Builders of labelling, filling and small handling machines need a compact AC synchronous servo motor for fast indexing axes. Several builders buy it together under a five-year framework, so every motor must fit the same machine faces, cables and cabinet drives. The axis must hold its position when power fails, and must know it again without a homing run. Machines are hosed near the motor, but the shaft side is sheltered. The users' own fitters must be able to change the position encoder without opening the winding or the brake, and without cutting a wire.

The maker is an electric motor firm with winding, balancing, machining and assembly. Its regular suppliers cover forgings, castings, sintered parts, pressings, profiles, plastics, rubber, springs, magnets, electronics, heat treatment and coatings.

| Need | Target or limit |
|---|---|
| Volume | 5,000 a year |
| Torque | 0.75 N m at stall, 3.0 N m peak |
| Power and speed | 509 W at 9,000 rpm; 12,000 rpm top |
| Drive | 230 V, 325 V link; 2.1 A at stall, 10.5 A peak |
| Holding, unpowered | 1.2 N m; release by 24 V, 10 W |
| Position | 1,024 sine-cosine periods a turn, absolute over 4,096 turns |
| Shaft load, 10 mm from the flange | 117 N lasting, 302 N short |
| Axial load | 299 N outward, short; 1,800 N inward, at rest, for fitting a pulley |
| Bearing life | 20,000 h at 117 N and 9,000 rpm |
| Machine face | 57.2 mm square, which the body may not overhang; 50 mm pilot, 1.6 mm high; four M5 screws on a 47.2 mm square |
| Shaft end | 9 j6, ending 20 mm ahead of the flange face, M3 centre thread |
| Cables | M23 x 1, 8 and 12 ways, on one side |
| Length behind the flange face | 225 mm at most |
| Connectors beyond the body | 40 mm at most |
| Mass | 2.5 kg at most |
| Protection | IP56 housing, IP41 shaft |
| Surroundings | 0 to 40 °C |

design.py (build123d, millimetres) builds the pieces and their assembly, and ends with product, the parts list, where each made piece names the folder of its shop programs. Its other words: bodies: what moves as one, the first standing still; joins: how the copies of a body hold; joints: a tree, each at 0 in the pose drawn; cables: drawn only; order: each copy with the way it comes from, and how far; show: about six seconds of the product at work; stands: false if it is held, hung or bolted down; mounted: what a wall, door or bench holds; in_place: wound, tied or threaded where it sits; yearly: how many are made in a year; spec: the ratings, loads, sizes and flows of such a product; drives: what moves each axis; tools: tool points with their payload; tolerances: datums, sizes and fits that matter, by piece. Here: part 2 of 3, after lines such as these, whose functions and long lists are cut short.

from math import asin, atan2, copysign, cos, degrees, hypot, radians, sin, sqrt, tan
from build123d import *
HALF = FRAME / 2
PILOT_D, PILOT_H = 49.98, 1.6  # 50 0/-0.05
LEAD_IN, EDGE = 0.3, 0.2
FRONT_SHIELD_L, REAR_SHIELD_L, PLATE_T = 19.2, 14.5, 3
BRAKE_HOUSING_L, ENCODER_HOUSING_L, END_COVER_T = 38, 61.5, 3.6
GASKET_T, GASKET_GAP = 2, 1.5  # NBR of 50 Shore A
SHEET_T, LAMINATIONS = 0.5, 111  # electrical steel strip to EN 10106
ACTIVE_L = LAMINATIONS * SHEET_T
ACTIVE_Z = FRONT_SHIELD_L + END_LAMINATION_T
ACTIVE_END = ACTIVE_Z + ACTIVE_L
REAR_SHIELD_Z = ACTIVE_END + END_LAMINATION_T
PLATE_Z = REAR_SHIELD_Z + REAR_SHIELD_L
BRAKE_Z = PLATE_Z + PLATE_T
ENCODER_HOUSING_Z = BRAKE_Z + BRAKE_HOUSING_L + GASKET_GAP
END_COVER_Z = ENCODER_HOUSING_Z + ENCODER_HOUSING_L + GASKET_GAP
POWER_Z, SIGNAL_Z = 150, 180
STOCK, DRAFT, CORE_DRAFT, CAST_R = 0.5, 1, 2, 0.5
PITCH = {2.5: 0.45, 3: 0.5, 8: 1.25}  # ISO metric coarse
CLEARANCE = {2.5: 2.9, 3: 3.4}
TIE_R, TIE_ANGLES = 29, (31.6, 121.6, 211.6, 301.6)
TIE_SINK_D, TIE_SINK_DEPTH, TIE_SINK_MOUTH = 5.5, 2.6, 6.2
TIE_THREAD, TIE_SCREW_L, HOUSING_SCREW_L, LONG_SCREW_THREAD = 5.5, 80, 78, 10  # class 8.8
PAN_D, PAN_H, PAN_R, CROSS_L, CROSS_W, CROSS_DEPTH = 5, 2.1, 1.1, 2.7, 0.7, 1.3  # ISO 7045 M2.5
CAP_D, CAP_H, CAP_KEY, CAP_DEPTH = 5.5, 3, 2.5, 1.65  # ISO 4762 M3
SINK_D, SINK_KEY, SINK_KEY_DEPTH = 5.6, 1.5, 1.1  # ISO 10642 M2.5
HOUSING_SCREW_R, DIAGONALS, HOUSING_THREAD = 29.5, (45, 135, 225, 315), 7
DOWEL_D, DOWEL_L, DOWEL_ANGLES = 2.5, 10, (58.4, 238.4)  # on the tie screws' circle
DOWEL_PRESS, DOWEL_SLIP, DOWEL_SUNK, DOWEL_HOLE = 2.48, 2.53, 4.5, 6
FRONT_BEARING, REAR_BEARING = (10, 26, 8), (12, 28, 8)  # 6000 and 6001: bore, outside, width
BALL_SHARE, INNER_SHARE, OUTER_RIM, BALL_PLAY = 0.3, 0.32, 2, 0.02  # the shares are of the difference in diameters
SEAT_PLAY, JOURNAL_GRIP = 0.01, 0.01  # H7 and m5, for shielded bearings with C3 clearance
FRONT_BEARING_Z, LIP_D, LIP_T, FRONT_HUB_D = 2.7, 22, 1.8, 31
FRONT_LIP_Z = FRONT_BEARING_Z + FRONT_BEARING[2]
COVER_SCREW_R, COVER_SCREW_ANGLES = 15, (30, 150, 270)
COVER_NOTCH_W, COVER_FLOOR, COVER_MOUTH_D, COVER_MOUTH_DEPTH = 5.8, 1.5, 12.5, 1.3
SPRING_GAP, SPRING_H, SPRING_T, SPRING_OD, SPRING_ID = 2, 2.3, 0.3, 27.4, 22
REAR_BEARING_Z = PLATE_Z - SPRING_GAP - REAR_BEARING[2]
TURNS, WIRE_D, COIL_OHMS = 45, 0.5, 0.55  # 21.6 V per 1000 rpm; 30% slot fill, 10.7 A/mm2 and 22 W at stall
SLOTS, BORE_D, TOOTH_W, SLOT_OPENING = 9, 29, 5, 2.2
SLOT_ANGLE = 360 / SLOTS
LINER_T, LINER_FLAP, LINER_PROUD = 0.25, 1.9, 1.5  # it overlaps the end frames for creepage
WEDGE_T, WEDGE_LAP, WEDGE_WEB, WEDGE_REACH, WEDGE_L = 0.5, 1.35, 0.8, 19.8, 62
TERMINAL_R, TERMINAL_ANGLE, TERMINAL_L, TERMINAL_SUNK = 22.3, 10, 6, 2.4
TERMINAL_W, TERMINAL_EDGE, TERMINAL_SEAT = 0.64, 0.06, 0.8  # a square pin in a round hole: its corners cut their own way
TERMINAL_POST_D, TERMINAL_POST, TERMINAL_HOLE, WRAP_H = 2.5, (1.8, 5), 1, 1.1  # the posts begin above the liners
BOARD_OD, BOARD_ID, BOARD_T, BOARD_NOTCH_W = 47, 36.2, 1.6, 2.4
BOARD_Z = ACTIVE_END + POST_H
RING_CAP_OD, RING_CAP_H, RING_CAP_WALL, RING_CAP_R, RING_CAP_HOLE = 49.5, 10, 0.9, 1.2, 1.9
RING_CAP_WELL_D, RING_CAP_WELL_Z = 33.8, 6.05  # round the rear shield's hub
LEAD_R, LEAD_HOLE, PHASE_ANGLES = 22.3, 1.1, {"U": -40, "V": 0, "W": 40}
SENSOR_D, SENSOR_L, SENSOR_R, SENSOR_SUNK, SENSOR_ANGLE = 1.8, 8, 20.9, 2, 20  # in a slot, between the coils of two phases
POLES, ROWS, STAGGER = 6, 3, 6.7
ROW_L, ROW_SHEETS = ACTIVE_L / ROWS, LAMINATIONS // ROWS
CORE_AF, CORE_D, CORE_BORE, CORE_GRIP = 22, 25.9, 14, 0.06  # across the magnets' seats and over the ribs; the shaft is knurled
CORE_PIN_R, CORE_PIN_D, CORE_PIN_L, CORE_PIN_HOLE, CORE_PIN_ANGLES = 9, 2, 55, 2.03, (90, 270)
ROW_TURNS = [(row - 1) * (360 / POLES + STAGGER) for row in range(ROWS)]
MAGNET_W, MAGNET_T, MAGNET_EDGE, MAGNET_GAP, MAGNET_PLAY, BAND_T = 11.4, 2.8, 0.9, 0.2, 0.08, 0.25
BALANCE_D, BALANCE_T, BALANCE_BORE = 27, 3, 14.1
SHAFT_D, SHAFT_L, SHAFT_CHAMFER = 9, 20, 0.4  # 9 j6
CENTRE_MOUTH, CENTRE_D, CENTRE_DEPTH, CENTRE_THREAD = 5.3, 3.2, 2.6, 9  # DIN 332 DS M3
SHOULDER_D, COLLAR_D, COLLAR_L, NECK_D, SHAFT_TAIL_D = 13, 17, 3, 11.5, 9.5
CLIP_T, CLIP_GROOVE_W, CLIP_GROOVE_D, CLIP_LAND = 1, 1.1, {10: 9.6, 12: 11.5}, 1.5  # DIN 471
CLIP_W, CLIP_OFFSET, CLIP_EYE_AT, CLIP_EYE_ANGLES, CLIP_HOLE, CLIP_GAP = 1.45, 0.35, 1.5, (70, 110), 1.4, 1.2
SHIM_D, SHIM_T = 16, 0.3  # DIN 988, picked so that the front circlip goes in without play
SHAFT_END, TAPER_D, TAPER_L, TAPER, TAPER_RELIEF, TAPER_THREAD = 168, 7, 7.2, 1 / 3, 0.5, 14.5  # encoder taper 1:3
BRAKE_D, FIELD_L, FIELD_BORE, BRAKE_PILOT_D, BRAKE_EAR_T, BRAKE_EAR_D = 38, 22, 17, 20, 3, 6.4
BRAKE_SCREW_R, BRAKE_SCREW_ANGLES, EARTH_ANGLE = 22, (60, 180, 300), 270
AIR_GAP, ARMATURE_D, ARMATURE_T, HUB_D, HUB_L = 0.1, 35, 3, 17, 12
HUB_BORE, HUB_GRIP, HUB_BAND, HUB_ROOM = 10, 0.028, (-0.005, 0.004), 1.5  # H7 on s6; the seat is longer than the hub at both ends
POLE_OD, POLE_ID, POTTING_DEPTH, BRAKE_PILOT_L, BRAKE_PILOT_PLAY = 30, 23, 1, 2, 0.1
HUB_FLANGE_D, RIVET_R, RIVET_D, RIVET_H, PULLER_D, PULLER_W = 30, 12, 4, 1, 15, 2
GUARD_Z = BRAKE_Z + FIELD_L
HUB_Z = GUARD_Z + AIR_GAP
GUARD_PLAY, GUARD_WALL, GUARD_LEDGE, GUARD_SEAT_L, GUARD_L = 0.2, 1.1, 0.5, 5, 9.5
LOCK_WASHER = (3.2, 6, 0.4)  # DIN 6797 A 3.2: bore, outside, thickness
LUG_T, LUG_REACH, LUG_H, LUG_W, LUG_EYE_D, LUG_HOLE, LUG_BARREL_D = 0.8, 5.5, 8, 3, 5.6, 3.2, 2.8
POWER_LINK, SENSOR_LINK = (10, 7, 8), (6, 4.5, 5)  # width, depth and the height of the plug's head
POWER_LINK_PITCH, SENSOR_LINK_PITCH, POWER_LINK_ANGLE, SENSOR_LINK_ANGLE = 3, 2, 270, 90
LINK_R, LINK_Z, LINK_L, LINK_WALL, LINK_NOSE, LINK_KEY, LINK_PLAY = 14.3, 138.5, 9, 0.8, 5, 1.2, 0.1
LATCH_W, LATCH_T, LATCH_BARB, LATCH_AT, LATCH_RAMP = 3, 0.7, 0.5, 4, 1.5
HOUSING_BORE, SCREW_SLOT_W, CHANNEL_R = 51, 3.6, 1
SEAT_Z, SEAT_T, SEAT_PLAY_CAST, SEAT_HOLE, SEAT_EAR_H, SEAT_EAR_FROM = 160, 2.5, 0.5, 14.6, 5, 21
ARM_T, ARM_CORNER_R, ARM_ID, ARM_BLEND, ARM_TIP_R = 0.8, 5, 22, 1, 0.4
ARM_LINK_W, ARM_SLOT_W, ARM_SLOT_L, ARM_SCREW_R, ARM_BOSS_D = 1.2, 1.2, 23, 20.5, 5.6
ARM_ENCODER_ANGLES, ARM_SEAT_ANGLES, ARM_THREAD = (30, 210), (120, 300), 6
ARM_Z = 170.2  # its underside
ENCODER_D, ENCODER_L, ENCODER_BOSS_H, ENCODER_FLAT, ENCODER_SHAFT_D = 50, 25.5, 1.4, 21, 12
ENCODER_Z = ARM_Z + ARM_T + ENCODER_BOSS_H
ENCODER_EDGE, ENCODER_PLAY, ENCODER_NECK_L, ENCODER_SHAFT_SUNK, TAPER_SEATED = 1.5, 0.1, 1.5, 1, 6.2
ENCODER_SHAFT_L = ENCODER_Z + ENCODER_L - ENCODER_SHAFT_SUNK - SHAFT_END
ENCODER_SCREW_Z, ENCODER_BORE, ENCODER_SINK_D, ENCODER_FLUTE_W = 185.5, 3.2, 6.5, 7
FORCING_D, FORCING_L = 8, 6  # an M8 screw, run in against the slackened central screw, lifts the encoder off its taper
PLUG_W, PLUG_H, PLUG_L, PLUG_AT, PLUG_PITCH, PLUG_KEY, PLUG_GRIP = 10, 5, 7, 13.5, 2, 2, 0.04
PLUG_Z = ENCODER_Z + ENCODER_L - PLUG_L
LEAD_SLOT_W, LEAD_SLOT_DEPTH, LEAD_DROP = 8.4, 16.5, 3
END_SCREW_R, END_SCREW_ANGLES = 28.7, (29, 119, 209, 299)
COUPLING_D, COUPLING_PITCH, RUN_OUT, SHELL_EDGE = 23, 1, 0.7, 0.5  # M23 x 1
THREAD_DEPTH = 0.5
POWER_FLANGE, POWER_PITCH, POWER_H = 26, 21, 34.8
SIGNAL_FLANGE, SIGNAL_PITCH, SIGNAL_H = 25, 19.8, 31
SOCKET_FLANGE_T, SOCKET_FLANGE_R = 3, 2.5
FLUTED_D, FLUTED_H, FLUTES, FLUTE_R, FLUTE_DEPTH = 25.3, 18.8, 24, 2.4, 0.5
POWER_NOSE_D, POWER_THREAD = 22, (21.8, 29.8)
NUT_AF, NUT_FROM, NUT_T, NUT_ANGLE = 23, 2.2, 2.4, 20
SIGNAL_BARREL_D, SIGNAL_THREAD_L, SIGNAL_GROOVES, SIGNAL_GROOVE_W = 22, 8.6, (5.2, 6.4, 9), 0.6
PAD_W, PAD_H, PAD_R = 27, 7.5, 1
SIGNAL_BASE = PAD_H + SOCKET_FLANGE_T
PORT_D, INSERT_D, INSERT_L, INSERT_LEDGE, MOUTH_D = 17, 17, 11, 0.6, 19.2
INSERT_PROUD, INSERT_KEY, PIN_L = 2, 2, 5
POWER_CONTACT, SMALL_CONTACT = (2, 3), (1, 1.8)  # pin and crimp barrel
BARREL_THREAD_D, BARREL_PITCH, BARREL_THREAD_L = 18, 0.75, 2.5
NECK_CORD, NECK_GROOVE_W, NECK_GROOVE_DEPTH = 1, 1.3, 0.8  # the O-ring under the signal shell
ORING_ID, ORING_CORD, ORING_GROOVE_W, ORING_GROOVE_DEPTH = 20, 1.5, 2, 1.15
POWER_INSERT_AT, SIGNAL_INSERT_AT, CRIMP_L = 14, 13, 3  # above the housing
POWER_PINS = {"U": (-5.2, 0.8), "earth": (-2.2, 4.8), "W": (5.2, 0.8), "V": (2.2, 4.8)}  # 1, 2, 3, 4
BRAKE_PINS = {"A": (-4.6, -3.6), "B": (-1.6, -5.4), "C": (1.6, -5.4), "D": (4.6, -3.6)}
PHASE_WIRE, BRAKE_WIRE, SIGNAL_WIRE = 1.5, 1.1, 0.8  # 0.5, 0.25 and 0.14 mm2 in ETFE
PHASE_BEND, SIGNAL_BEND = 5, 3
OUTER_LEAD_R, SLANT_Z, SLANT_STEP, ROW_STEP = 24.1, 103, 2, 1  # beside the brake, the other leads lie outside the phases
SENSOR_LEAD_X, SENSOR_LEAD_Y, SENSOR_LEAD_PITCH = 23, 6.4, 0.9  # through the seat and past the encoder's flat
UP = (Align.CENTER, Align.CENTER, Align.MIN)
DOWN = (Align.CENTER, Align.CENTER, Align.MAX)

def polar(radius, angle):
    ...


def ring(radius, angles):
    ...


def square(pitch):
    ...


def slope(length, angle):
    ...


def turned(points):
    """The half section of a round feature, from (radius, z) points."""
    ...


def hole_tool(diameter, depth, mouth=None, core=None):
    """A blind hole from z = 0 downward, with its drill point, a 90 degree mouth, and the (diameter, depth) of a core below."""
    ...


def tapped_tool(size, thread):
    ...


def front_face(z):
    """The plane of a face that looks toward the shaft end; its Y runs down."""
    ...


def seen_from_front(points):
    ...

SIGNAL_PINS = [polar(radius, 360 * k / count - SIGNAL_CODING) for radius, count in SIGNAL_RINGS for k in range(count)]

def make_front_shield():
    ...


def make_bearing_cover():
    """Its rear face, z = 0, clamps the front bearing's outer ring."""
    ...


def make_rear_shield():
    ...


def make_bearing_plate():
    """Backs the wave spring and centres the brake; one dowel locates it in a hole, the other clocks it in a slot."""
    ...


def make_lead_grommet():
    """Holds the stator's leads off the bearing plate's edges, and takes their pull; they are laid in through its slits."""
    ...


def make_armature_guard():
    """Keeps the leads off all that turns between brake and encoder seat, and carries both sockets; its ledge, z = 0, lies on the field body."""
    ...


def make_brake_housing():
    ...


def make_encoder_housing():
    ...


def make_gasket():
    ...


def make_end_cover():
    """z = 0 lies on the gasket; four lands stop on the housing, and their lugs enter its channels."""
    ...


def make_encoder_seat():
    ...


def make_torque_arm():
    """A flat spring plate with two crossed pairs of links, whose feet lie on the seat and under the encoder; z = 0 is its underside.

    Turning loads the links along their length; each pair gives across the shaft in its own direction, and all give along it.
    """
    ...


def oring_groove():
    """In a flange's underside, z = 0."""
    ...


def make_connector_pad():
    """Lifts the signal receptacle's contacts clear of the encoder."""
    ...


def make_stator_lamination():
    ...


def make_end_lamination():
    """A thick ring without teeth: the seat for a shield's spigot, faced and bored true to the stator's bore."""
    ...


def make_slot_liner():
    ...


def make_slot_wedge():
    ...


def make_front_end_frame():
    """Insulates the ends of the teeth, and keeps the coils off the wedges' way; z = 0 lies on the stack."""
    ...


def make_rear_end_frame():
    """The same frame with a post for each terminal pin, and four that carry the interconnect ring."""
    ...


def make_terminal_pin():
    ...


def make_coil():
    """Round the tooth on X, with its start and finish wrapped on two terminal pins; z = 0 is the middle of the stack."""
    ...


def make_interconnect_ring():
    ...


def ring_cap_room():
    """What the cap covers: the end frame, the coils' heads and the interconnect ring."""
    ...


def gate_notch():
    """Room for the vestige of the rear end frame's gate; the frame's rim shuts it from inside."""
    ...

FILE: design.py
def make_ring_cap():
    """Solid insulation between the rear shield and the end windings, pins and solder joints; z = 0 lies on the stack."""
    rim, well, top, step = RING_CAP_OD / 2, RING_CAP_WELL_D / 2, RING_CAP_H, RING_CAP_WELL_Z
    with BuildPart() as cap:
        with BuildSketch(Plane.XZ) as section:
            Polygon((0, 0), (rim, 0), (rim - slope(top, DRAFT), top), (well + slope(top - step, DRAFT), top), (well, step), (0, step), align=None)
            fillet(section.vertices().group_by(Axis.Y)[-1], RING_CAP_R)
            fillet(section.vertices().group_by(Axis.Y)[1].sort_by(Axis.X)[-1], RING_CAP_R - RING_CAP_WALL)
        revolve(axis=Axis.Z)
        add([ring_cap_room(), gate_notch()], mode=Mode.SUBTRACT)
        Hole(BORE_D / 2)
        with Locations((0, 0, top)), Locations(ring(LEAD_R, (*PHASE_ANGLES.values(), SENSOR_ANGLE))):
            Cone(RING_CAP_HOLE / 2 - slope(RING_CAP_WALL, CORE_DRAFT), RING_CAP_HOLE / 2, RING_CAP_WALL, align=DOWN, mode=Mode.SUBTRACT)
    return cap.part


def make_thermistor():
    with BuildPart() as bead:
        Cylinder(SENSOR_D / 2, SENSOR_L, align=DOWN)
        fillet(bead.edges().sort_by(Axis.Z)[0], SENSOR_D / 3)
    return bead.part


# Rotor

CLIP_SEATS = (  # shaft size, and the station of the groove's front flank
    (FRONT_BEARING[0], FRONT_BEARING_Z - SHIM_T - CLIP_T),
    (REAR_BEARING[0], REAR_BEARING_Z + REAR_BEARING[2]),
)
COLLAR_Z = ACTIVE_Z - BALANCE_T
FRONT_STEPS = (  # diameter and the station of its front end, from the shaft end to the collar
    (SHAFT_D, -SHAFT_L),
    (FRONT_BEARING[0] + JOURNAL_GRIP, -PILOT_H),
    (SHOULDER_D, FRONT_LIP_Z),
    (COLLAR_D, COLLAR_Z - COLLAR_L),
)
REAR_STEPS = (  # diameter and the station of its rear end, from the encoder to the collar
    (SHAFT_TAIL_D, SHAFT_END),
    (HUB_BORE + HUB_GRIP, HUB_Z + HUB_L + HUB_ROOM),
    (NECK_D, HUB_Z - HUB_ROOM),
    (REAR_BEARING[0] + JOURNAL_GRIP, CLIP_SEATS[1][1] + CLIP_GROOVE_W + CLIP_LAND),
    (CORE_BORE + CORE_GRIP, REAR_BEARING_Z),
    (COLLAR_D, COLLAR_Z),
)


def shoulder_lead(diameter, below):
    """A small step is all lead-in; a larger one keeps a face."""
    step = (diameter - below) / 2
    return step if step < LEAD_IN else min(LEAD_IN, step - 2 * EDGE)


def stepped(steps, way):
    """(radius, station) points up a row of shoulders, each with a lead-in; way is +1 from the front."""
    points, below = [], None
    for diameter, station in steps:
        lead = SHAFT_CHAMFER if below is None else shoulder_lead(diameter, below)
        points += [(below / 2, station)] if below and diameter - below > 2 * LEAD_IN else []
        points += [(diameter / 2 - lead, station), (diameter / 2, station + way * lead)]
        below = diameter
    return points


def make_shaft():
    """z = 0 lies in the flange face."""
    cone = (CENTRE_MOUTH - CENTRE_D) / 2 / tan(radians(30))
    with BuildPart() as shaft:
        revolve(turned([(0, -SHAFT_L), *stepped(FRONT_STEPS, 1), *stepped(REAR_STEPS, -1)[::-1], (0, SHAFT_END)]), Axis.Z)
        for size, station in CLIP_SEATS:
            with BuildSketch(Plane.XY.offset(station)):
                Circle(COLLAR_D / 2)
                Circle(CLIP_GROOVE_D[size] / 2, mode=Mode.SUBTRACT)
            extrude(amount=CLIP_GROOVE_W, mode=Mode.SUBTRACT)
        with Locations(front_face(-SHAFT_L)):
            Cone(CENTRE_D / 2, CENTRE_MOUTH / 2, cone, align=DOWN, mode=Mode.SUBTRACT)
            Hole(CENTRE_D / 2, CENTRE_DEPTH)
            add(tapped_tool(3, CENTRE_THREAD), mode=Mode.SUBTRACT)
        with Locations((0, 0, SHAFT_END)):
            Cone((TAPER_D - TAPER * TAPER_L) / 2, TAPER_D / 2, TAPER_L, align=DOWN, mode=Mode.SUBTRACT)
            add(hole_tool(TAPER_D - TAPER * TAPER_L, TAPER_L + TAPER_RELIEF), mode=Mode.SUBTRACT)
            add(tapped_tool(3, TAPER_THREAD), mode=Mode.SUBTRACT)
    return shaft.part


def make_rotor_lamination():
    """Six ribs locate the magnets, one of them toward X. Each row hangs on the two core pins by another pair of holes, which sets the stagger."""
    with BuildPart() as lamination:
        with BuildSketch():
            Circle(CORE_D / 2)
            with PolarLocations(CORE_AF / 2, POLES, 180 / POLES):
                Rectangle(MAGNET_T, MAGNET_W + MAGNET_PLAY, align=(Align.MIN, Align.CENTER), mode=Mode.SUBTRACT)
            Circle(CORE_BORE / 2, mode=Mode.SUBTRACT)
        extrude(amount=SHEET_T)
        with Locations(ring(CORE_PIN_R, [pin - turn for pin in CORE_PIN_ANGLES for turn in ROW_TURNS])):
            Hole(CORE_PIN_HOLE / 2)
    return lamination.part


def make_core_pin():
    with BuildPart() as pin:
        Cylinder(CORE_PIN_D / 2, CORE_PIN_L, align=UP)
        chamfer(pin.edges().filter_by(GeomType.CIRCLE), EDGE)
    return pin.part


def make_magnet():
    """Thick in the middle and thin at the edges, against cogging; x = 0 lies on the core."""
    half = MAGNET_W / 2
    with BuildPart() as magnet:
        with BuildSketch():
            with BuildLine():
                Polyline((MAGNET_EDGE, half), (0, half), (0, -half), (MAGNET_EDGE, -half))
                ThreePointArc((MAGNET_EDGE, -half), (MAGNET_T, 0), (MAGNET_EDGE, half))
            make_face()
        extrude(amount=ROW_L - MAGNET_GAP, dir=(0, 0, 1))
    return magnet.part


def make_magnet_band():
    with BuildPart() as band:
        Cylinder(CORE_AF / 2 + MAGNET_T + BAND_T, ACTIVE_L, align=UP)
        Hole(CORE_AF / 2 + MAGNET_T)
    return band.part


def make_balance_ring():
    """Its face is drilled where the rotor is heavy: a hole of 3.5 x 2.5 takes off 2 g mm, four of them 7 g mm."""
    with BuildPart() as disc:
        Cylinder(BALANCE_D / 2, BALANCE_T, align=UP)
        Hole(BALANCE_BORE / 2)
    return disc.part


# Bought units


def ball_track(bore, outside, width, play=0.0):
    with BuildPart() as track:
        with Locations((0, 0, width / 2)):
            Torus((bore + outside) / 4, BALL_SHARE * (outside - bore) / 2 + play)
    return track.part


def inner_ring_radius(bore, outside):
    return (bore + INNER_SHARE * (outside - bore)) / 2


def make_inner_ring(bore, outside, width):
    with BuildPart() as inner:
        Cylinder(inner_ring_radius(bore, outside), width, align=UP)
        Hole(bore / 2)
        add(ball_track(bore, outside, width, BALL_PLAY), mode=Mode.SUBTRACT)
    return inner.part


def make_outer_ring(bore, outside, width):
    with BuildPart() as outer:
        Cylinder(outside / 2, width, align=UP)
        chamfer(outer.edges().filter_by(GeomType.CIRCLE), LEAD_IN)
        for face in (front_face(0), Plane.XY.offset(width)):
            with Locations(face):
                CounterBoreHole(inner_ring_radius(bore, outside) + LEAD_IN, outside / 2 - OUTER_RIM, LEAD_IN)
        add(ball_track(bore, outside, width))
    return outer.part


def make_circlip(size):
    """DIN 471."""
    r = CLIP_GROOVE_D[size] / 2
    with BuildPart() as clip:
        with BuildSketch():
            with Locations((0, -CLIP_OFFSET)):
                Circle(r + CLIP_W)
            with Locations(ring(r + CLIP_EYE_AT, CLIP_EYE_ANGLES)):
                Circle(CLIP_W)
                Circle(CLIP_HOLE / 2, mode=Mode.SUBTRACT)
            Circle(r, mode=Mode.SUBTRACT)
            Rectangle(CLIP_GAP, size, align=(Align.CENTER, Align.MIN), mode=Mode.SUBTRACT)
        extrude(amount=CLIP_T)
    return clip.part


def make_wave_spring():
    rise, step = (SPRING_H - SPRING_T) / 2, SPRING_OD / 4
    crests = [(k * step, rise * (-1) ** k) for k in range(-2, 3)]
    with BuildPart() as spring:
        with BuildSketch(Plane.XZ):
            with BuildLine():
                for side in (1, -1):
                    for a, b in zip(crests, crests[1:]):
                        lift = side * SPRING_T / 2
                        Bezier((a[0], a[1] + lift), (a[0] + step / 3, a[1] + lift), (b[0] - step / 3, b[1] + lift), (b[0], b[1] + lift))
                for x, z in (crests[0], crests[-1]):
                    Line((x, z - SPRING_T / 2), (x, z + SPRING_T / 2))
            make_face()
        extrude(amount=SPRING_OD, both=True)
        Cylinder(SPRING_OD / 2 - 0.05, 2 * SPRING_H, mode=Mode.INTERSECT)
        Hole(SPRING_ID / 2)
    return spring.part

def make_brake_field():
    """Magnet, potted coil and both poles; z = 0 lies on the bearing plate."""
    with BuildPart() as field:
        Cylinder(BRAKE_D / 2, FIELD_L, align=UP)
        with BuildSketch(), PolarLocations(BRAKE_SCREW_R - BRAKE_EAR_D / 2, 3, BRAKE_SCREW_ANGLES[0]):
            SlotCenterToCenter(BRAKE_EAR_D, BRAKE_EAR_D)
        extrude(amount=BRAKE_EAR_T)
        Cylinder((BRAKE_PILOT_D - BRAKE_PILOT_PLAY) / 2, BRAKE_PILOT_L, align=DOWN)
        chamfer(field.edges().sort_by(Axis.Z)[0], LEAD_IN)
        Hole(FIELD_BORE / 2)
        with BuildSketch(Plane.XY.offset(FIELD_L)):
            Circle(POLE_OD / 2)
            Circle(POLE_ID / 2, mode=Mode.SUBTRACT)
        extrude(amount=-POTTING_DEPTH, mode=Mode.SUBTRACT)
        with Locations(ring(BRAKE_SCREW_R, BRAKE_SCREW_ANGLES)):
            Hole(CLEARANCE[3] / 2)
    return field.part


def make_brake_armature():
    """Armature, flat spring and hub, riveted together; the hub has a groove for a puller."""
    with BuildPart() as armature:
        Cylinder(HUB_D / 2, HUB_L, align=UP)
        with BuildSketch(Plane.XY.offset(HUB_L - PULLER_W)):
            Circle(HUB_D / 2)
            Circle(PULLER_D / 2, mode=Mode.SUBTRACT)
        extrude(amount=-PULLER_W, mode=Mode.SUBTRACT)
        Cylinder(ARMATURE_D / 2, ARMATURE_T, align=UP)
        Cylinder(HUB_FLANGE_D / 2, 2 * ARMATURE_T, align=UP)
        with Locations((0, 0, 2 * ARMATURE_T)), PolarLocations(RIVET_R, 3):
            Cylinder(RIVET_D / 2, RIVET_H, align=UP)
        with Locations(front_face(0)):
            CounterSinkHole(HUB_BORE / 2, HUB_BORE / 2 + LEAD_IN, HUB_L, 90)
    return armature.part


def link_nose(width, depth, play=0.0):
    """The part of a plug that enters its socket; one corner is cut as a key."""
    with BuildSketch() as outline:
        Rectangle(depth - 2 * LINK_WALL + play, width - 2 * LINK_WALL + play)
        chamfer(outline.vertices().group_by(Axis.X)[0].sort_by(Axis.Y)[0], LINK_KEY)
    return outline.sketch


def make_link_socket(width, depth, _):
    """Its crimp contacts go in at z = 0; the catch for the plug's latch is toward X."""
    with BuildPart() as socket:
        Box(depth, width, LINK_L, align=UP)
        with BuildSketch(Plane.XZ), Locations((depth / 2, LATCH_AT)):
            Polygon((0, 0), (LATCH_BARB, 0), (0, LATCH_RAMP), align=None)
        extrude(amount=LATCH_W / 2, both=True)
        with BuildSketch(Plane.XY.offset(LINK_L)):
            add(link_nose(width, depth, LINK_PLAY))
        extrude(amount=-LINK_NOSE, mode=Mode.SUBTRACT)
    return socket.part


def make_link_plug(width, depth, head):
    """Its leads leave sideways; z = 0 lies on the socket."""
    hook, back = LATCH_AT - LINK_L, LATCH_BARB + LINK_PLAY
    with BuildPart() as plug:
        extrude(link_nose(width, depth), LINK_NOSE, dir=(0, 0, -1))
        chamfer(plug.faces().sort_by(Axis.Z)[0].edges(), LEAD_IN)
        Box(depth, width, head, align=UP)
        with BuildSketch(Plane.XZ), Locations((depth / 2, 0)):
            Polygon(
                (0, head), (0, head - LATCH_RAMP), (back, head - LATCH_RAMP), (back, hook), (0, hook),
                (back, hook - LATCH_RAMP), (back + LATCH_T, hook - LATCH_RAMP), (back + LATCH_T, head), align=None,
            )
        extrude(amount=LATCH_W / 2, both=True)
    return plug.part


def plug_outline(play=0.0):
    with BuildSketch() as outline:
        Rectangle(PLUG_H + play, PLUG_W + play)
        with Locations((-PLUG_H / 2, 0)):
            Rectangle(PLUG_KEY + play, PLUG_KEY + play)
    return outline.sketch


def make_encoder_body():
    """Disc, boards and turn counter in their case, with the keyed socket in its rear face and two flutes for the driver."""
    with BuildPart() as body:
        Cylinder(ENCODER_D / 2, ENCODER_L, align=UP)
        chamfer(body.edges().sort_by(Axis.Z)[-1], ENCODER_EDGE)
        split(bisect_by=Plane.YZ.offset(ENCODER_FLAT), keep=Keep.BOTTOM)
        with BuildSketch(), PolarLocations(ARM_SCREW_R + ENCODER_FLUTE_W / 2, 2, ARM_SEAT_ANGLES[0]):
            SlotCenterToCenter(ENCODER_FLUTE_W, ENCODER_FLUTE_W)
        extrude(amount=ENCODER_L, mode=Mode.SUBTRACT)
        with Locations(ring(ARM_SCREW_R, ARM_ENCODER_ANGLES)):
            Cylinder(ARM_BOSS_D / 2, ENCODER_BOSS_H, align=DOWN)
        with Locations(front_face(-ENCODER_BOSS_H)), Locations(seen_from_front(ring(ARM_SCREW_R, ARM_ENCODER_ANGLES))):
            Hole(2.5 / 2, ARM_THREAD)
        Hole((ENCODER_SHAFT_D + ENCODER_PLAY) / 2)
        with BuildSketch(Plane.XY.offset(ENCODER_L)), Locations((PLUG_AT, 0)):
            add(plug_outline(-PLUG_GRIP))
        extrude(amount=-PLUG_L, mode=Mode.SUBTRACT)
        with Locations((PLUG_AT + PLUG_H / 2, 0, ENCODER_L)):
            Box(ENCODER_FLAT, LEAD_SLOT_W, LEAD_SLOT_DEPTH, align=(Align.MIN, Align.CENTER, Align.MAX), mode=Mode.SUBTRACT)
    return body.part


def make_encoder_shaft():
    """z = 0 lies at the mouth of the motor shaft's taper."""
    top = ENCODER_SHAFT_L
    with BuildPart() as shaft:
        revolve(turned([
            (0, -TAPER_SEATED), ((TAPER_D - TAPER * TAPER_SEATED) / 2, -TAPER_SEATED), ((TAPER_D + TAPER * ENCODER_NECK_L) / 2, ENCODER_NECK_L),
            (ENCODER_SHAFT_D / 2, ENCODER_NECK_L), (ENCODER_SHAFT_D / 2, top), (0, top),
        ]), Axis.Z)
        with Locations((0, 0, top)):
            CounterBoreHole(ENCODER_BORE / 2, ENCODER_SINK_D / 2, top + SHAFT_END - ENCODER_SCREW_Z)
            Hole(FORCING_D / 2, FORCING_L)
    return shaft.part


def make_encoder_plug():
    with BuildPart() as plug:
        extrude(plug_outline(), PLUG_L)
        chamfer(plug.faces().sort_by(Axis.Z)[0].edges(), LEAD_IN)
    return plug.part


def socket_flange(width, pitch):
    with BuildPart() as flange:
        with BuildSketch():
            RectangleRounded(width, width, SOCKET_FLANGE_R)
        extrude(amount=SOCKET_FLANGE_T)
        revolve(oring_groove(), Axis.Z, mode=Mode.SUBTRACT)
        with Locations(square(pitch)):
            Hole(CLEARANCE[2.5] / 2)
    return flange.part


def coupling_bore(shoulder, top):
    """The room for the insert, which stops on a shoulder, and for the mating plug."""
    r, mouth, step = INSERT_D / 2, MOUTH_D / 2, shoulder + INSERT_L - INSERT_PROUD
    return turned([
        (0, -SOCKET_FLANGE_T), (r - INSERT_LEDGE, -SOCKET_FLANGE_T), (r - INSERT_LEDGE, shoulder), (r, shoulder),
        (r, step), (mouth, step), (mouth, top - LEAD_IN), (mouth + LEAD_IN, top), (0, top),
    ])


def coupling_grooves(start, end):
    """The thread for the cable plug's nut."""
    r, half = COUPLING_D / 2, THREAD_DEPTH * tan(radians(30))
    with BuildSketch(Plane.XZ) as grooves:
        with Locations((r, (start + end) / 2)), GridLocations(0, COUPLING_PITCH, 1, int((end - start) / COUPLING_PITCH) - 1):
            Polygon((0, -half), (0, half), (-THREAD_DEPTH, 0), align=None)
    return grooves.sketch


def make_power_shell():
    (start, end), r = POWER_THREAD, POWER_NOSE_D / 2
    with BuildPart() as shell:
        revolve(turned([
            (0, SOCKET_FLANGE_T), (FLUTED_D / 2, SOCKET_FLANGE_T), (FLUTED_D / 2, FLUTED_H - SHELL_EDGE), (FLUTED_D / 2 - SHELL_EDGE, FLUTED_H),
            (r + SHELL_EDGE, FLUTED_H), (r, FLUTED_H + SHELL_EDGE), (r, start - RUN_OUT), (COUPLING_D / 2, start),
            (COUPLING_D / 2, end - RUN_OUT), (r, end), (r, POWER_H - LEAD_IN), (r - LEAD_IN, POWER_H), (0, POWER_H),
        ]), Axis.Z)
        with PolarLocations(FLUTED_D / 2 - FLUTE_DEPTH + FLUTE_R, FLUTES):
            Cylinder(FLUTE_R, FLUTED_H, align=UP, mode=Mode.SUBTRACT)
        revolve(coupling_grooves(start, end), Axis.Z, mode=Mode.SUBTRACT)
        add(socket_flange(POWER_FLANGE, POWER_PITCH))
        revolve(coupling_bore(POWER_INSERT_AT, POWER_H), Axis.Z, mode=Mode.SUBTRACT)
    return shell.part


def make_signal_flange():
    with BuildPart() as flange:
        add(socket_flange(SIGNAL_FLANGE, SIGNAL_PITCH))
        with Locations((0, 0, SOCKET_FLANGE_T)):
            Hole(BARREL_THREAD_D / 2)
    return flange.part


def make_signal_shell():
    """Screws into its flange."""
    top, nut_end, r = SIGNAL_H - SIGNAL_BASE, NUT_FROM + NUT_T, SIGNAL_BARREL_D / 2
    thread_z, corner_r = top - SIGNAL_THREAD_L, NUT_AF / sqrt(3) - EDGE
    with BuildPart() as shell:
        with BuildSketch(Plane.XY.offset(NUT_FROM)):
            RegularPolygon(NUT_AF / 2, 6, major_radius=False, rotation=NUT_ANGLE)
        extrude(amount=NUT_T)
        revolve(turned([
            (0, NUT_FROM), (NUT_AF / 2 + EDGE, NUT_FROM), (corner_r, NUT_FROM + SHELL_EDGE), (corner_r, nut_end - SHELL_EDGE), (NUT_AF / 2 + EDGE, nut_end), (0, nut_end),
        ]), Axis.Z, mode=Mode.INTERSECT)
        revolve(turned([
            (0, -BARREL_THREAD_L), (BARREL_THREAD_D / 2, -BARREL_THREAD_L), (BARREL_THREAD_D / 2, 0), (r, 0), (r, thread_z),
            (COUPLING_D / 2, thread_z + SHELL_EDGE), (COUPLING_D / 2, top - RUN_OUT), (COUPLING_D / 2 - RUN_OUT, top), (0, top),
        ]), Axis.Z)
        with BuildSketch():
            Circle(BARREL_THREAD_D / 2 + NECK_GROOVE_W)
            Circle(BARREL_THREAD_D / 2, mode=Mode.SUBTRACT)
        extrude(amount=NECK_GROOVE_DEPTH, mode=Mode.SUBTRACT)
        revolve(coupling_grooves(thread_z, top), Axis.Z, mode=Mode.SUBTRACT)
        for height in SIGNAL_GROOVES:
            revolve(turned([(r, height), (r - LEAD_IN, height + SIGNAL_GROOVE_W / 2), (r, height + SIGNAL_GROOVE_W)]), Axis.Z, mode=Mode.SUBTRACT)
        revolve(coupling_bore(SIGNAL_INSERT_AT - SIGNAL_BASE, top), Axis.Z, mode=Mode.SUBTRACT)
    return shell.part


def make_insert(*contacts):
    """Each of contacts is a barrel diameter and its places."""
    with BuildPart() as insert:
        Cylinder(INSERT_D / 2, INSERT_L, align=UP)
        with Locations((0, -INSERT_D / 2, INSERT_L)):
            Box(INSERT_KEY, INSERT_KEY, INSERT_PROUD, align=DOWN, mode=Mode.SUBTRACT)
        for diameter, places in contacts:
            with Locations(list(places)):
                Hole(diameter / 2)
    return insert.part


def make_contact(pin, barrel):
    """A crimp pin; z = 0 is the insert's rear face."""
    with BuildPart() as contact:
        with Locations((0, 0, -CRIMP_L)):
            Cylinder(barrel / 2, CRIMP_L + INSERT_L, align=UP)
        Cylinder(pin / 2, INSERT_L + PIN_L + pin, align=UP)
        fillet(contact.edges().sort_by(Axis.Z)[-1], 0.4 * pin)
    return contact.part


def make_earth_lug():
    """A ring terminal for M3 with its barrel bent up."""
    with BuildPart() as lug:
        with BuildSketch(), Locations((0, LUG_REACH / 2)):
            SlotCenterToCenter(LUG_REACH, LUG_W, rotation=90)
        extrude(amount=LUG_T)
        Cylinder(LUG_EYE_D / 2, LUG_T, align=UP)
        with Locations((0, LUG_REACH)):
            Cylinder(LUG_BARREL_D / 2, LUG_H, align=UP)
        Hole(LUG_HOLE / 2)
    return lug.part


def make_washer(bore, outside, thickness):
    with BuildPart() as washer:
        Cylinder(outside / 2, thickness, align=UP)
        Hole(bore / 2)
    return washer.part


def make_oring(bore, cord):
    with BuildPart() as oring:
        Torus((bore + cord) / 2, cord / 2)
    return oring.part


def make_dowel():
    with BuildPart() as dowel:
        Cylinder(DOWEL_D / 2, DOWEL_L, align=UP)
        chamfer(dowel.edges().filter_by(GeomType.CIRCLE), DOWEL_D / 10)
    return dowel.part


def rolling_diameter(size):
    """The wire that a thread is rolled on."""
    return round(size - 0.65 * PITCH[size], 1)


def shank(size, length, thread=None):
    with BuildPart() as rod:
        with Locations((0, 0, -length)):
            Cylinder(size / 2, thread or length, align=UP)
        if thread:
            Cylinder(rolling_diameter(size) / 2, length, align=DOWN)
        else:
            chamfer(rod.edges().sort_by(Axis.Z)[0], 0.12 * size)
    return rod.part


def cross_recess():
    with BuildSketch() as cross:
        Rectangle(CROSS_L, CROSS_W)
        Rectangle(CROSS_W, CROSS_L)
    return cross.sketch


def make_pan_screw(length, thread=None):
    with BuildPart() as screw:
        Cylinder(PAN_D / 2, PAN_H, align=UP)
        fillet(screw.edges().sort_by(Axis.Z)[-1], PAN_R)
        with BuildSketch(Plane.XY.offset(PAN_H)):
            add(cross_recess())
        extrude(amount=-CROSS_DEPTH, mode=Mode.SUBTRACT)
        add(shank(2.5, length, thread))
    return screw.part


def make_cap_screw(length, thread=None):
    with BuildPart() as screw:
        Cylinder(CAP_D / 2, CAP_H, align=UP)
        chamfer(screw.edges().sort_by(Axis.Z)[-1], EDGE)
        with BuildSketch(Plane.XY.offset(CAP_H)):
            RegularPolygon(CAP_KEY / 2, 6, major_radius=False)
        extrude(amount=-CAP_DEPTH, mode=Mode.SUBTRACT)
        add(shank(3, length, thread))
    return screw.part


def make_tie_screw():
    """Longer than the standard's lengths, with a short rolled thread."""
    return make_pan_screw(TIE_SCREW_L, LONG_SCREW_THREAD)


def make_housing_screw():
    """Longer than the standard's lengths, with a short rolled thread."""
    return make_cap_screw(HOUSING_SCREW_L, LONG_SCREW_THREAD)


def make_countersunk_screw(length):
    """ISO 10642 M2.5."""
    with BuildPart() as screw:
        add(shank(2.5, length))
        Cone(2.5 / 2, SINK_D / 2, (SINK_D - 2.5) / 2, align=DOWN)
        with BuildSketch():
            RegularPolygon(SINK_KEY / 2, 6, major_radius=False)
        extrude(amount=-SINK_KEY_DEPTH, mode=Mode.SUBTRACT)
    return screw.part



MOTOR = Location(Plane(origin=(0, 0, HALF), x_dir=(-1, 0, 0), z_dir=(0, 1, 0)))
FLIP = Rot(180, 0, 0)


def at(station, radius=0, angle=0):
    return MOTOR * Rot(0, 0, angle) * Pos(radius, 0, station)


def on_side(station, height, place=(0, 0)):
    """On the connector side, with Z outward, X up and Y toward the rear."""
    return MOTOR * Location(Plane.YZ) * Pos(place[0], station + place[1], HALF + height)


ROW_PLACES = [(ACTIVE_Z + row * ROW_L, turn) for row, turn in enumerate(ROW_TURNS)]
MAGNET_PLACES = [(station + MAGNET_GAP / 2, angle + 360 * (k + 0.5) / POLES) for station, angle in ROW_PLACES for k in range(POLES)]
TERMINAL_ANGLES = [k * SLOT_ANGLE + side * TERMINAL_ANGLE for k in range(SLOTS) for side in (-1, 1)]
SLOT_ANGLES = [(k + 0.5) * SLOT_ANGLE for k in range(SLOTS)]
SENSOR_Z, MIDDLE_Z = ACTIVE_END - SENSOR_SUNK, ACTIVE_Z + ACTIVE_L / 2
ORING_AT = ORING_GROOVE_DEPTH / 2
GASKET_SUNK = (GASKET_T + GASKET_GAP) / 2

if __name__ == "__main__":
    stator_lamination, end_lamination = make_stator_lamination(), make_end_lamination()
    slot_liner, slot_wedge, coil, terminal_pin = make_slot_liner(), make_slot_wedge(), make_coil(), make_terminal_pin()
    rotor_lamination, core_pin, magnet, balance_ring = make_rotor_lamination(), make_core_pin(), make_magnet(), make_balance_ring()
    gasket, oring, dowel = make_gasket(), make_oring(ORING_ID, ORING_CORD), make_dowel()
    tie_screw, cover_screw, arm_screw = make_tie_screw(), make_pan_screw(6), make_pan_screw(5)
    power_screw, signal_screw, end_screw = make_pan_screw(8), make_pan_screw(14), make_countersunk_screw(10)
    brake_screw, housing_screw = make_cap_screw(12), make_housing_screw()
    power_contact, small_contact = make_contact(*POWER_CONTACT), make_contact(*SMALL_CONTACT)
    assembly = Compound(children=[
        at(0) * make_front_shield(),  # Front shield-1
        at(FRONT_BEARING_Z) * make_bearing_cover(),  # Bearing cover-1
        *[at(FRONT_BEARING_Z - COVER_FLOOR, COVER_SCREW_R, a) * FLIP * cover_screw for a in COVER_SCREW_ANGLES],  # Cover screw
        *[at(TIE_SINK_DEPTH, TIE_R, a) * FLIP * tie_screw for a in TIE_ANGLES],  # Tie screw
        *[at(station) * end_lamination for station in (FRONT_SHIELD_L, ACTIVE_END)],  # End lamination
        *[at(ACTIVE_Z + k * SHEET_T) * stator_lamination for k in range(LAMINATIONS)],  # Stator lamination
        *[at(ACTIVE_Z - LINER_PROUD, 0, a) * slot_liner for a in SLOT_ANGLES],  # Slot liner
        *[at(MIDDLE_Z - WEDGE_L / 2, 0, a) * slot_wedge for a in SLOT_ANGLES],  # Slot wedge
        at(ACTIVE_Z) * FLIP * make_front_end_frame(),  # Front end frame-1
        at(ACTIVE_END) * make_rear_end_frame(),  # Rear end frame-1
        *[at(ACTIVE_END + TERMINAL_POST[1] - TERMINAL_SUNK, TERMINAL_R, a) * terminal_pin for a in TERMINAL_ANGLES],  # Terminal pin
        *[at(MIDDLE_Z, 0, k * SLOT_ANGLE) * coil for k in range(SLOTS)],  # Coil
        at(SENSOR_Z, SENSOR_R, SENSOR_ANGLE) * make_thermistor(),  # Thermistor-1
        at(BOARD_Z) * make_interconnect_ring(),  # Interconnect ring-1
        at(ACTIVE_END) * make_ring_cap(),  # Ring cap-1
        at(0) * make_shaft(),  # Shaft-1
        *[at(station + k * SHEET_T, 0, a) * rotor_lamination for station, a in ROW_PLACES for k in range(ROW_SHEETS)],  # Rotor lamination
        *[at(MIDDLE_Z - CORE_PIN_L / 2, CORE_PIN_R, a) * core_pin for a in CORE_PIN_ANGLES],  # Core pin
        *[at(station, CORE_AF / 2, a) * magnet for station, a in MAGNET_PLACES],  # Magnet
        at(ACTIVE_Z) * make_magnet_band(),  # Magnet band-1
        *[at(station) * balance_ring for station in (COLLAR_Z, ACTIVE_END)],  # Balance ring
        at(FRONT_BEARING_Z) * make_inner_ring(*FRONT_BEARING),  # Front bearing inner ring-1
        at(FRONT_BEARING_Z) * make_outer_ring(*FRONT_BEARING),  # Front bearing outer ring-1
        at(REAR_BEARING_Z) * make_inner_ring(*REAR_BEARING),  # Rear bearing inner ring-1
        at(REAR_BEARING_Z) * make_outer_ring(*REAR_BEARING),  # Rear bearing outer ring-1
        at(FRONT_BEARING_Z - SHIM_T) * make_washer(FRONT_BEARING[0], SHIM_D, SHIM_T),  # Shim pack-1
        at(CLIP_SEATS[0][1]) * make_circlip(FRONT_BEARING[0]),  # Circlip-1
        at(CLIP_SEATS[1][1]) * make_circlip(REAR_BEARING[0]),  # Rear circlip-1
        at(PLATE_Z - SPRING_GAP / 2) * make_wave_spring(),  # Wave spring-1
        at(REAR_SHIELD_Z) * make_rear_shield(),  # Rear shield-1
        at(PLATE_Z) * make_bearing_plate(),  # Bearing plate-1
        at(PLATE_Z) * make_lead_grommet(),  # Lead grommet-1
        *[at(face - DOWEL_SUNK, TIE_R, a) * dowel for face in (PLATE_Z, BRAKE_Z + BRAKE_HOUSING_L) for a in DOWEL_ANGLES],  # Dowel
        at(BRAKE_Z) * make_brake_field(),  # Brake field-1
        at(HUB_Z) * make_brake_armature(),  # Brake armature-1
        *[at(BRAKE_Z + BRAKE_EAR_T, BRAKE_SCREW_R, a) * brake_screw for a in BRAKE_SCREW_ANGLES],  # Brake screw
        at(GUARD_Z) * make_armature_guard(),  # Armature guard-1
        at(LINK_Z, LINK_R, POWER_LINK_ANGLE) * make_link_socket(*POWER_LINK),  # Power socket-1
        at(LINK_Z + LINK_L, LINK_R, POWER_LINK_ANGLE) * make_link_plug(*POWER_LINK),  # Power plug-1
        at(LINK_Z, LINK_R, SENSOR_LINK_ANGLE) * make_link_socket(*SENSOR_LINK),  # Sensor socket-1
        at(LINK_Z + LINK_L, LINK_R, SENSOR_LINK_ANGLE) * make_link_plug(*SENSOR_LINK),  # Sensor plug-1
        at(PLATE_Z, BRAKE_SCREW_R, EARTH_ANGLE) * Rot(0, 0, 180) * make_earth_lug(),  # Earth lug-1
        at(PLATE_Z + LUG_T, BRAKE_SCREW_R, EARTH_ANGLE) * make_washer(*LOCK_WASHER),  # Lock washer-1
        at(PLATE_Z + LUG_T + LOCK_WASHER[2], BRAKE_SCREW_R, EARTH_ANGLE) * make_cap_screw(6),  # Earth screw-1
        at(BRAKE_Z) * make_brake_housing(),  # Brake housing-1
        at(ENCODER_HOUSING_Z) * make_encoder_housing(),  # Encoder housing-1
        *[at(face - GASKET_SUNK) * gasket for face in (ENCODER_HOUSING_Z, END_COVER_Z)],  # Gasket
        at(SEAT_Z) * make_encoder_seat(),  # Encoder seat-1
        *[at(SEAT_Z + SEAT_EAR_H, HOUSING_SCREW_R, a) * housing_screw for a in DIAGONALS],  # Housing screw
        at(ARM_Z) * make_torque_arm(),  # Torque arm-1
        *[at(ARM_Z, ARM_SCREW_R, a) * FLIP * arm_screw for a in ARM_ENCODER_ANGLES],  # Arm screw
        *[at(ARM_Z + ARM_T, ARM_SCREW_R, a) * arm_screw for a in ARM_SEAT_ANGLES],  # Arm screw
        at(ENCODER_Z) * make_encoder_body(),  # Encoder body-1
        at(SHAFT_END) * make_encoder_shaft(),  # Encoder shaft-1
        at(ENCODER_SCREW_Z) * make_cap_screw(30),  # Encoder screw-1
        at(PLUG_Z, PLUG_AT) * make_encoder_plug(),  # Encoder plug-1
        at(END_COVER_Z) * make_end_cover(),  # End cover-1
        *[at(END_COVER_Z + END_COVER_T, END_SCREW_R, a) * end_screw for a in END_SCREW_ANGLES],  # End cover screw
        on_side(POWER_Z, 0) * make_power_shell(),  # Power shell-1
        on_side(POWER_Z, POWER_INSERT_AT) * make_insert((POWER_CONTACT[1], POWER_PINS.values()), (SMALL_CONTACT[1], BRAKE_PINS.values())),  # Power insert-1
        *[on_side(POWER_Z, POWER_INSERT_AT, p) * power_contact for p in POWER_PINS.values()],  # Power contact
        *[on_side(POWER_Z, POWER_INSERT_AT, p) * small_contact for p in BRAKE_PINS.values()],  # Brake contact
        *[on_side(POWER_Z, SOCKET_FLANGE_T, p) * power_screw for p in square(POWER_PITCH)],  # Power screw
        on_side(SIGNAL_Z, 0) * make_connector_pad(),  # Connector pad-1
        on_side(SIGNAL_Z, PAD_H) * make_signal_flange(),  # Signal flange-1
        on_side(SIGNAL_Z, SIGNAL_BASE) * make_signal_shell(),  # Signal shell-1
        on_side(SIGNAL_Z, SIGNAL_BASE + NECK_GROOVE_DEPTH / 2) * make_oring(BARREL_THREAD_D, NECK_CORD),  # Shell O-ring-1

        on_side(SIGNAL_Z, SIGNAL_INSERT_AT) * make_insert((SMALL_CONTACT[1], SIGNAL_PINS)),  # Signal insert-1
        *[on_side(SIGNAL_Z, SIGNAL_INSERT_AT, p) * small_contact for p in SIGNAL_PINS],  # Signal contact
        *[on_side(SIGNAL_Z, SIGNAL_BASE, p) * signal_screw for p in square(SIGNAL_PITCH)],  # Signal screw
        *[on_side(station, height + ORING_AT) * oring for station, height in ((POWER_Z, 0), (SIGNAL_Z, 0), (SIGNAL_Z, PAD_H))],  # O-ring
    ])


def made(folder, material, finish, **more):
    return {"folder": folder, "material": material, "finish": finish, **more}


def bought(name, material, finish, **more):
    return {"bought": name, "material": material, "finish": finish, **more}


def long_thread(size, length):
    return {"male": True, "d": size, "pitch": PITCH[size], "from": [0, 0, LONG_SCREW_THREAD - length], "to": [0, 0, -length]}


def coupling_thread(start, end):
    """Takes the nut of the cable plug that comes from the cabinet."""
    return {"male": True, "d": COUPLING_D, "pitch": COUPLING_PITCH, "from": [0, 0, start], "to": [0, 0, end]}


def copies(name, last, first=1):
    return [f"{name}-{k}" for k in range(first, last + 1)]


def put(what, way, travel):
    return {"put": [what] if isinstance(what, str) else what, "from": way, "travel": travel}


def wire(diameter, colour, *points):
    """A lead through (place, direction) pairs in the motor's own axes."""
    return {"d": diameter, "finish": f"{colour} plastic", "through": [["frame", [-x, z, y + HALF], [-u, w, v]] for (x, y, z), (u, v, w) in points]}


ALONG, FORWARD, OUTWARD = (0, 0, 1), (0, 0, -1), (1, 0, 0)


def s_bend(offset, length, bend):
    """Across, along and lean at points of a lead that moves over by offset, with a bend at each end."""
    span = abs(offset) - 2 * bend
    lean = atan2(span, length) + asin(2 * bend / hypot(span, length))
    across, along = copysign(bend * (1 - cos(lean)), offset), bend * sin(lean)
    slant = [(across + k * (offset - 2 * across) / 2, along + k * (length - 2 * along) / 2, copysign(lean, offset)) for k in range(3)]
    return [(0, 0, 0), *(slant if length - 2 * along > bend / 2 else slant[1:2]), (offset, length, 0)]


def round_brake(radius, start, end, last, bend):
    """Slants round the brake from the angle start to the place end, which it reaches at the station last."""
    arc = radius * radians(degrees(atan2(end[1], end[0])) - start)
    spots = [(start + degrees(across / radius), SLANT_Z + along, lean) for across, along, lean in s_bend(arc, last - SLANT_Z, bend)]
    return [((*polar(radius, angle), z), (*polar(sin(lean), angle + 90), cos(lean))) for angle, z, lean in spots]


def abreast(x, radius, side):
    """The place at x on a circle, above the axis (side +1) or below it."""
    return x, side * sqrt(radius**2 - x**2)


def into_socket(place, y, bend, outer=True):
    """Over the guard's shoulder and inward, between the fins of a cradle; an outer lead turns in later than the one under it."""
    start, end = GUARD_Z + GUARD_L - GUARD_WALL + outer * ROW_STEP, LINK_Z - (not outer) * ROW_STEP
    way = [((place[0], place[1] + across, start + along), (0, sin(lean), cos(lean))) for across, along, lean in s_bend(y - place[1], end - start, bend)]
    return way if outer else [*way, ((place[0], y, LINK_Z), ALONG)]


def backward(way):
    return [(point, [-v for v in direction]) for point, direction in way[::-1]]


def signal_contact(number):
    y, z = SIGNAL_PINS[number - 1]
    return (HALF + SIGNAL_INSERT_AT - CRIMP_L, y, SIGNAL_Z + z), OUTWARD


INNER_ROW, OUTER_ROW = POWER_LINK_PITCH / 2 - LINK_R, -POWER_LINK_PITCH / 2 - LINK_R


def phase_lead(name, column, colour):
    """From the interconnect ring to the power socket's inner row."""
    start, end = polar(LEAD_R, PHASE_ANGLES[name]), abreast(column * POWER_LINK_PITCH, LEAD_R, -1)
    last = GUARD_Z + GUARD_L - GUARD_WALL - (2 - column) * SLANT_STEP
    return wire(
        PHASE_WIRE, colour, ((*start, BOARD_Z + BOARD_T), ALONG),
        *round_brake(LEAD_R, PHASE_ANGLES[name], end, last, PHASE_BEND), *into_socket(end, INNER_ROW, PHASE_BEND, outer=False),
    )


def earth_lead():
    """From the power socket's outer row to the lug."""
    lug, end = (-LUG_REACH, -BRAKE_SCREW_R), abreast(-POWER_LINK_PITCH, OUTER_LEAD_R, -1)
    way = [((*lug, PLATE_Z + LUG_H), ALONG), ((*end, GUARD_Z - GUARD_SEAT_L), ALONG), *into_socket(end, OUTER_ROW, PHASE_BEND)]
    return wire(PHASE_WIRE, "green-yellow", *backward(way))


def brake_lead(column, colour):
    """From the field body to the power socket's outer row."""
    start, end = (abreast(column * POWER_LINK_PITCH, radius, -1) for radius in (BRAKE_D / 2, OUTER_LEAD_R))
    return wire(
        BRAKE_WIRE, colour, ((*start, SLANT_Z), (0, -1, 0)), ((*end, SLANT_Z + start[1] - end[1]), ALONG), *into_socket(end, OUTER_ROW, PHASE_BEND),
    )


def power_pigtail(pin, row, level, diameter, colour):
    """From a contact of the power receptacle, through the port, to the side of its plug."""
    (y, z), (width, _, head) = {**POWER_PINS, **BRAKE_PINS}[pin], POWER_LINK
    plug = (width / 2, row, LINK_Z + LINK_L + head * (level + 0.5) / 3)
    way = [(plug, OUTWARD), ((HOUSING_BORE / 2, y, POWER_Z + z), OUTWARD), ((HALF + POWER_INSERT_AT - CRIMP_L, y, POWER_Z + z), OUTWARD)]
    return wire(diameter, colour, *backward(way))


def sensor_lead(side):
    """From the thermistor to its socket; side is +1 or -1."""
    turn, end = side * degrees(SENSOR_LEAD_PITCH / 2 / LEAD_R), abreast(-side * SENSOR_LINK_PITCH / 2, OUTER_LEAD_R, 1)
    bead, near = polar(SENSOR_R, SENSOR_ANGLE + turn), polar(LEAD_R, SENSOR_ANGLE + turn)
    last = GUARD_Z + GUARD_L - GUARD_WALL - SLANT_STEP
    return wire(
        SIGNAL_WIRE, "white", ((*bead, SENSOR_Z), ALONG), ((*near, BOARD_Z), ALONG), ((*near, BRAKE_Z), ALONG),
        *round_brake(OUTER_LEAD_R, SENSOR_ANGLE + turn, end, last, SIGNAL_BEND), *into_socket(end, LINK_R, SIGNAL_BEND),
    )


def sensor_pigtail(number):
    """From the side of the sensor plug, through the seat's notch, to the signal receptacle."""
    side, (width, _, head) = number - 1.5, SENSOR_LINK
    x, y, z = SENSOR_LEAD_X, SENSOR_LEAD_Y + side * SENSOR_LEAD_PITCH, SIGNAL_Z + SIGNAL_PINS[number - 1][1]
    return wire(
        SIGNAL_WIRE, "white", ((width / 2, LINK_R + side * SENSOR_LINK_PITCH, LINK_Z + LINK_L + head / 2), OUTWARD), ((x, y, SEAT_Z - 1), ALONG),
        ((x, y, z - SIGNAL_BEND), ALONG), ((x + SIGNAL_BEND, y, z), OUTWARD), signal_contact(number),
    )


def encoder_lead(number, column, row, colour):
    """Out of the plug's side, forward along the encoder's slot, and out through the port."""
    x, y, z = PLUG_AT + PLUG_H / 2, (column - 1.5) * PLUG_PITCH, PLUG_Z + (PLUG_L - PLUG_PITCH) / 2 - SIGNAL_BEND
    first, second = SIGNAL_BEND + row * PLUG_PITCH, SIGNAL_BEND + (1 - row) * PLUG_PITCH
    return wire(
        SIGNAL_WIRE, colour, ((x, y, z + first), OUTWARD), ((x + first, y, z), FORWARD), ((x + first, y, z - LEAD_DROP), FORWARD),
        ((x + first + second, y, z - LEAD_DROP - second), OUTWARD), signal_contact(number),
    )


FRONT, REAR, SIDE = [0, -1, 0], [0, 1, 0], [-1, 0, 0]
STACK = ["End lamination-1", *copies("Stator lamination", LAMINATIONS), "End lamination-2"]
CORE = copies("Rotor lamination", LAMINATIONS)
TERMINALS = copies("Terminal pin", 2 * SLOTS)
MIDDLE_SHEET = STACK[len(STACK) // 2]
MAGNETS = copies("Magnet", ROWS * POLES)
POWER_CONTACTS = [*copies("Power contact", len(POWER_PINS)), *copies("Brake contact", len(BRAKE_PINS))]
BLACK = "#2b2b2d paint"
BRAKE_UNIT = "permanent-magnet holding brake 1.2 Nm 24 V 10 W"
ENCODER_UNIT = "multiturn sine-cosine encoder, 1024 periods, 4096 turns, 8 V 130 mA"
POWER_UNIT = "M23 power receptacle, straight, 8 pins, 630 V 20 A, earth pin bonded to the shell"
SIGNAL_UNIT = "M23 signal receptacle, straight, 12 pins, 160 V 7 A"

product = {
    "name": "AC synchronous servo motor, 57 mm frame, with brake and multiturn encoder",
    "yearly": 5000,
    "pieces": {
        "Front shield": made("front_shield", "aluminium A380", BLACK),
        "Bearing cover": made("bearing_cover", "aluminium A380", "black paint"),
        "Rear shield": made("rear_shield", "aluminium A380", BLACK),
        "Bearing plate": made("bearing_plate", "aluminium 5052-H32", BLACK),
        "Brake housing": made("brake_housing", "aluminium 6063-T6", BLACK),
        "Encoder housing": made("encoder_housing", "aluminium 6063-T6", BLACK),
        "End cover": made("end_cover", "aluminium A380", BLACK),
        "Connector pad": made("connector_pad", "aluminium A380", BLACK),
        "Encoder seat": made("encoder_seat", "aluminium A380", "aluminium"),
        "Torque arm": made("torque_arm", "stainless spring steel 301", "stainless steel"),
        "Gasket": made("gasket", "rubber NBR", "black rubber"),
        "Lead grommet": made("lead_grommet", "silicone", "#a04030 plastic"),
        "Armature guard": made("armature_guard", "PBT-GF30 V0", "#d9cfb4 plastic"),
        # both laminations are of one grade, bought annealed and with insulating bonding varnish
        "Stator lamination": made("stator_lamination", "electrical steel M400-50A", BLACK),
        "Rotor lamination": made("rotor_lamination", "electrical steel M400-50A", "steel"),
        "End lamination": made("end_lamination", "steel DC01", BLACK),
        "Slot liner": made("slot_liner", "PET", "white plastic"),
        "Slot wedge": made("slot_wedge", "PET", "white plastic"),
        "Front end frame": made("front_end_frame", "PBT-GF30 V0", "#d9cfb4 plastic"),
        "Rear end frame": made("rear_end_frame", "PBT-GF30 V0", "#d9cfb4 plastic"),
        "Ring cap": made("ring_cap", "PBT-GF30 V0", "#d9cfb4 plastic"),
        "Interconnect ring": made("interconnect_ring", "FR4", "green"),
        "Shaft": made("shaft", "steel C45", "steel"),
        "Balance ring": made("balance_ring", "brass C260", "brass"),
        "Tie screw": made("tie_screw", "bolt steel 23MnB4", "zinc steel", threads=[long_thread(2.5, TIE_SCREW_L)]),
        "Housing screw": made("housing_screw", "bolt steel 23MnB4", "zinc steel", threads=[long_thread(3, HOUSING_SCREW_L)]),
        "Coil": bought(f"enamelled copper winding wire {WIRE_D}, class H, {TURNS} turns, {COIL_OHMS} ohm", "copper", "copper", grams=11),
        "Terminal pin": bought(f"tinned wire-wrap pin, {TERMINAL_W} square x {TERMINAL_L}", "phosphor bronze", "tin"),
        "Core pin": bought(f"ground steel rod {CORE_PIN_D} h8 x {CORE_PIN_L}", "steel", "steel"),
        "Thermistor": bought("NTC thermistor for windings, sleeved, 155 C", "silicone", "#c8b070 plastic", grams=0.1),
        "Magnet": bought("NdFeB loaf magnet N38UH 18.3 x 11.4 x 2.8", "NdFeB", "nickel", grams=3.4),
        "Magnet band": bought("glass-fibre banding tape with epoxy resin", "glass fibre", "#d8d2a8 plastic", grams=2.2),
        "Front bearing inner ring": {"bought": "BEARING 6000"},
        "Front bearing outer ring": {"bought": "BEARING 6000"},
        "Rear bearing inner ring": {"bought": "BEARING 6001"},
        "Rear bearing outer ring": {"bought": "BEARING 6001"},
        "Circlip": bought("circlip DIN 471 10 x 1", "spring steel", "blackened steel", flexible=True),
        "Rear circlip": bought("circlip DIN 471 12 x 1", "spring steel", "blackened steel", flexible=True),
        "Wave spring": bought("wave spring for a 28 bearing bore, free height 3.3, 65 N at 2", "spring steel", "blackened steel", flexible=True),
        "Shim pack": bought("shim rings DIN 988 10 x 16, pack of 0.3 mm", "steel", "steel"),
        "Dowel": {"bought": "ISO2338 2.5x10"},
        "Brake field": bought(BRAKE_UNIT, "steel", "zinc steel", grams=150),
        "Brake armature": bought(BRAKE_UNIT, "steel", "steel", grams=45),
        "Encoder body": bought(ENCODER_UNIT, "aluminium", "aluminium", grams=85, threads=[
            {"male": False, "d": 2.5, "pitch": PITCH[2.5], "from": [*p, -ENCODER_BOSS_H], "to": [*p, ARM_THREAD - ENCODER_BOSS_H]} for p in ring(ARM_SCREW_R, ARM_ENCODER_ANGLES)
        ]),
        "Encoder shaft": bought(ENCODER_UNIT, "stainless steel", "stainless steel", grams=18, threads=[
            {"male": False, "d": FORCING_D, "pitch": PITCH[FORCING_D], "from": [0, 0, ENCODER_SHAFT_L], "to": [0, 0, ENCODER_SHAFT_L - FORCING_L]},
        ]),
        "Encoder plug": bought("keyed crimp plug, 8 ways, pitch 2", "PA6", "white plastic", grams=0.5),
        "Power socket": bought("keyed crimp socket, 6 ways, pitch 3, 600 V 8.5 A", "PA6", "black plastic", grams=1.2),
        "Power plug": bought("keyed latching plug, 6 ways, pitch 3, 600 V 8.5 A, side entry", "PA6", "black plastic", grams=1.3),
        "Sensor socket": bought("keyed crimp socket, 2 ways, pitch 2", "PA6", "white plastic", grams=0.3),
        "Sensor plug": bought("keyed latching plug, 2 ways, pitch 2, side entry", "PA6", "white plastic", grams=0.3),
        "Power shell": bought(POWER_UNIT, "zinc", "nickel", grams=42, threads=[coupling_thread(*POWER_THREAD)]),
        "Power insert": bought(POWER_UNIT, "PBT-GF30 V0", "black plastic", grams=3),
        "Power contact": bought(POWER_UNIT, "brass", "gold", grams=0.9),
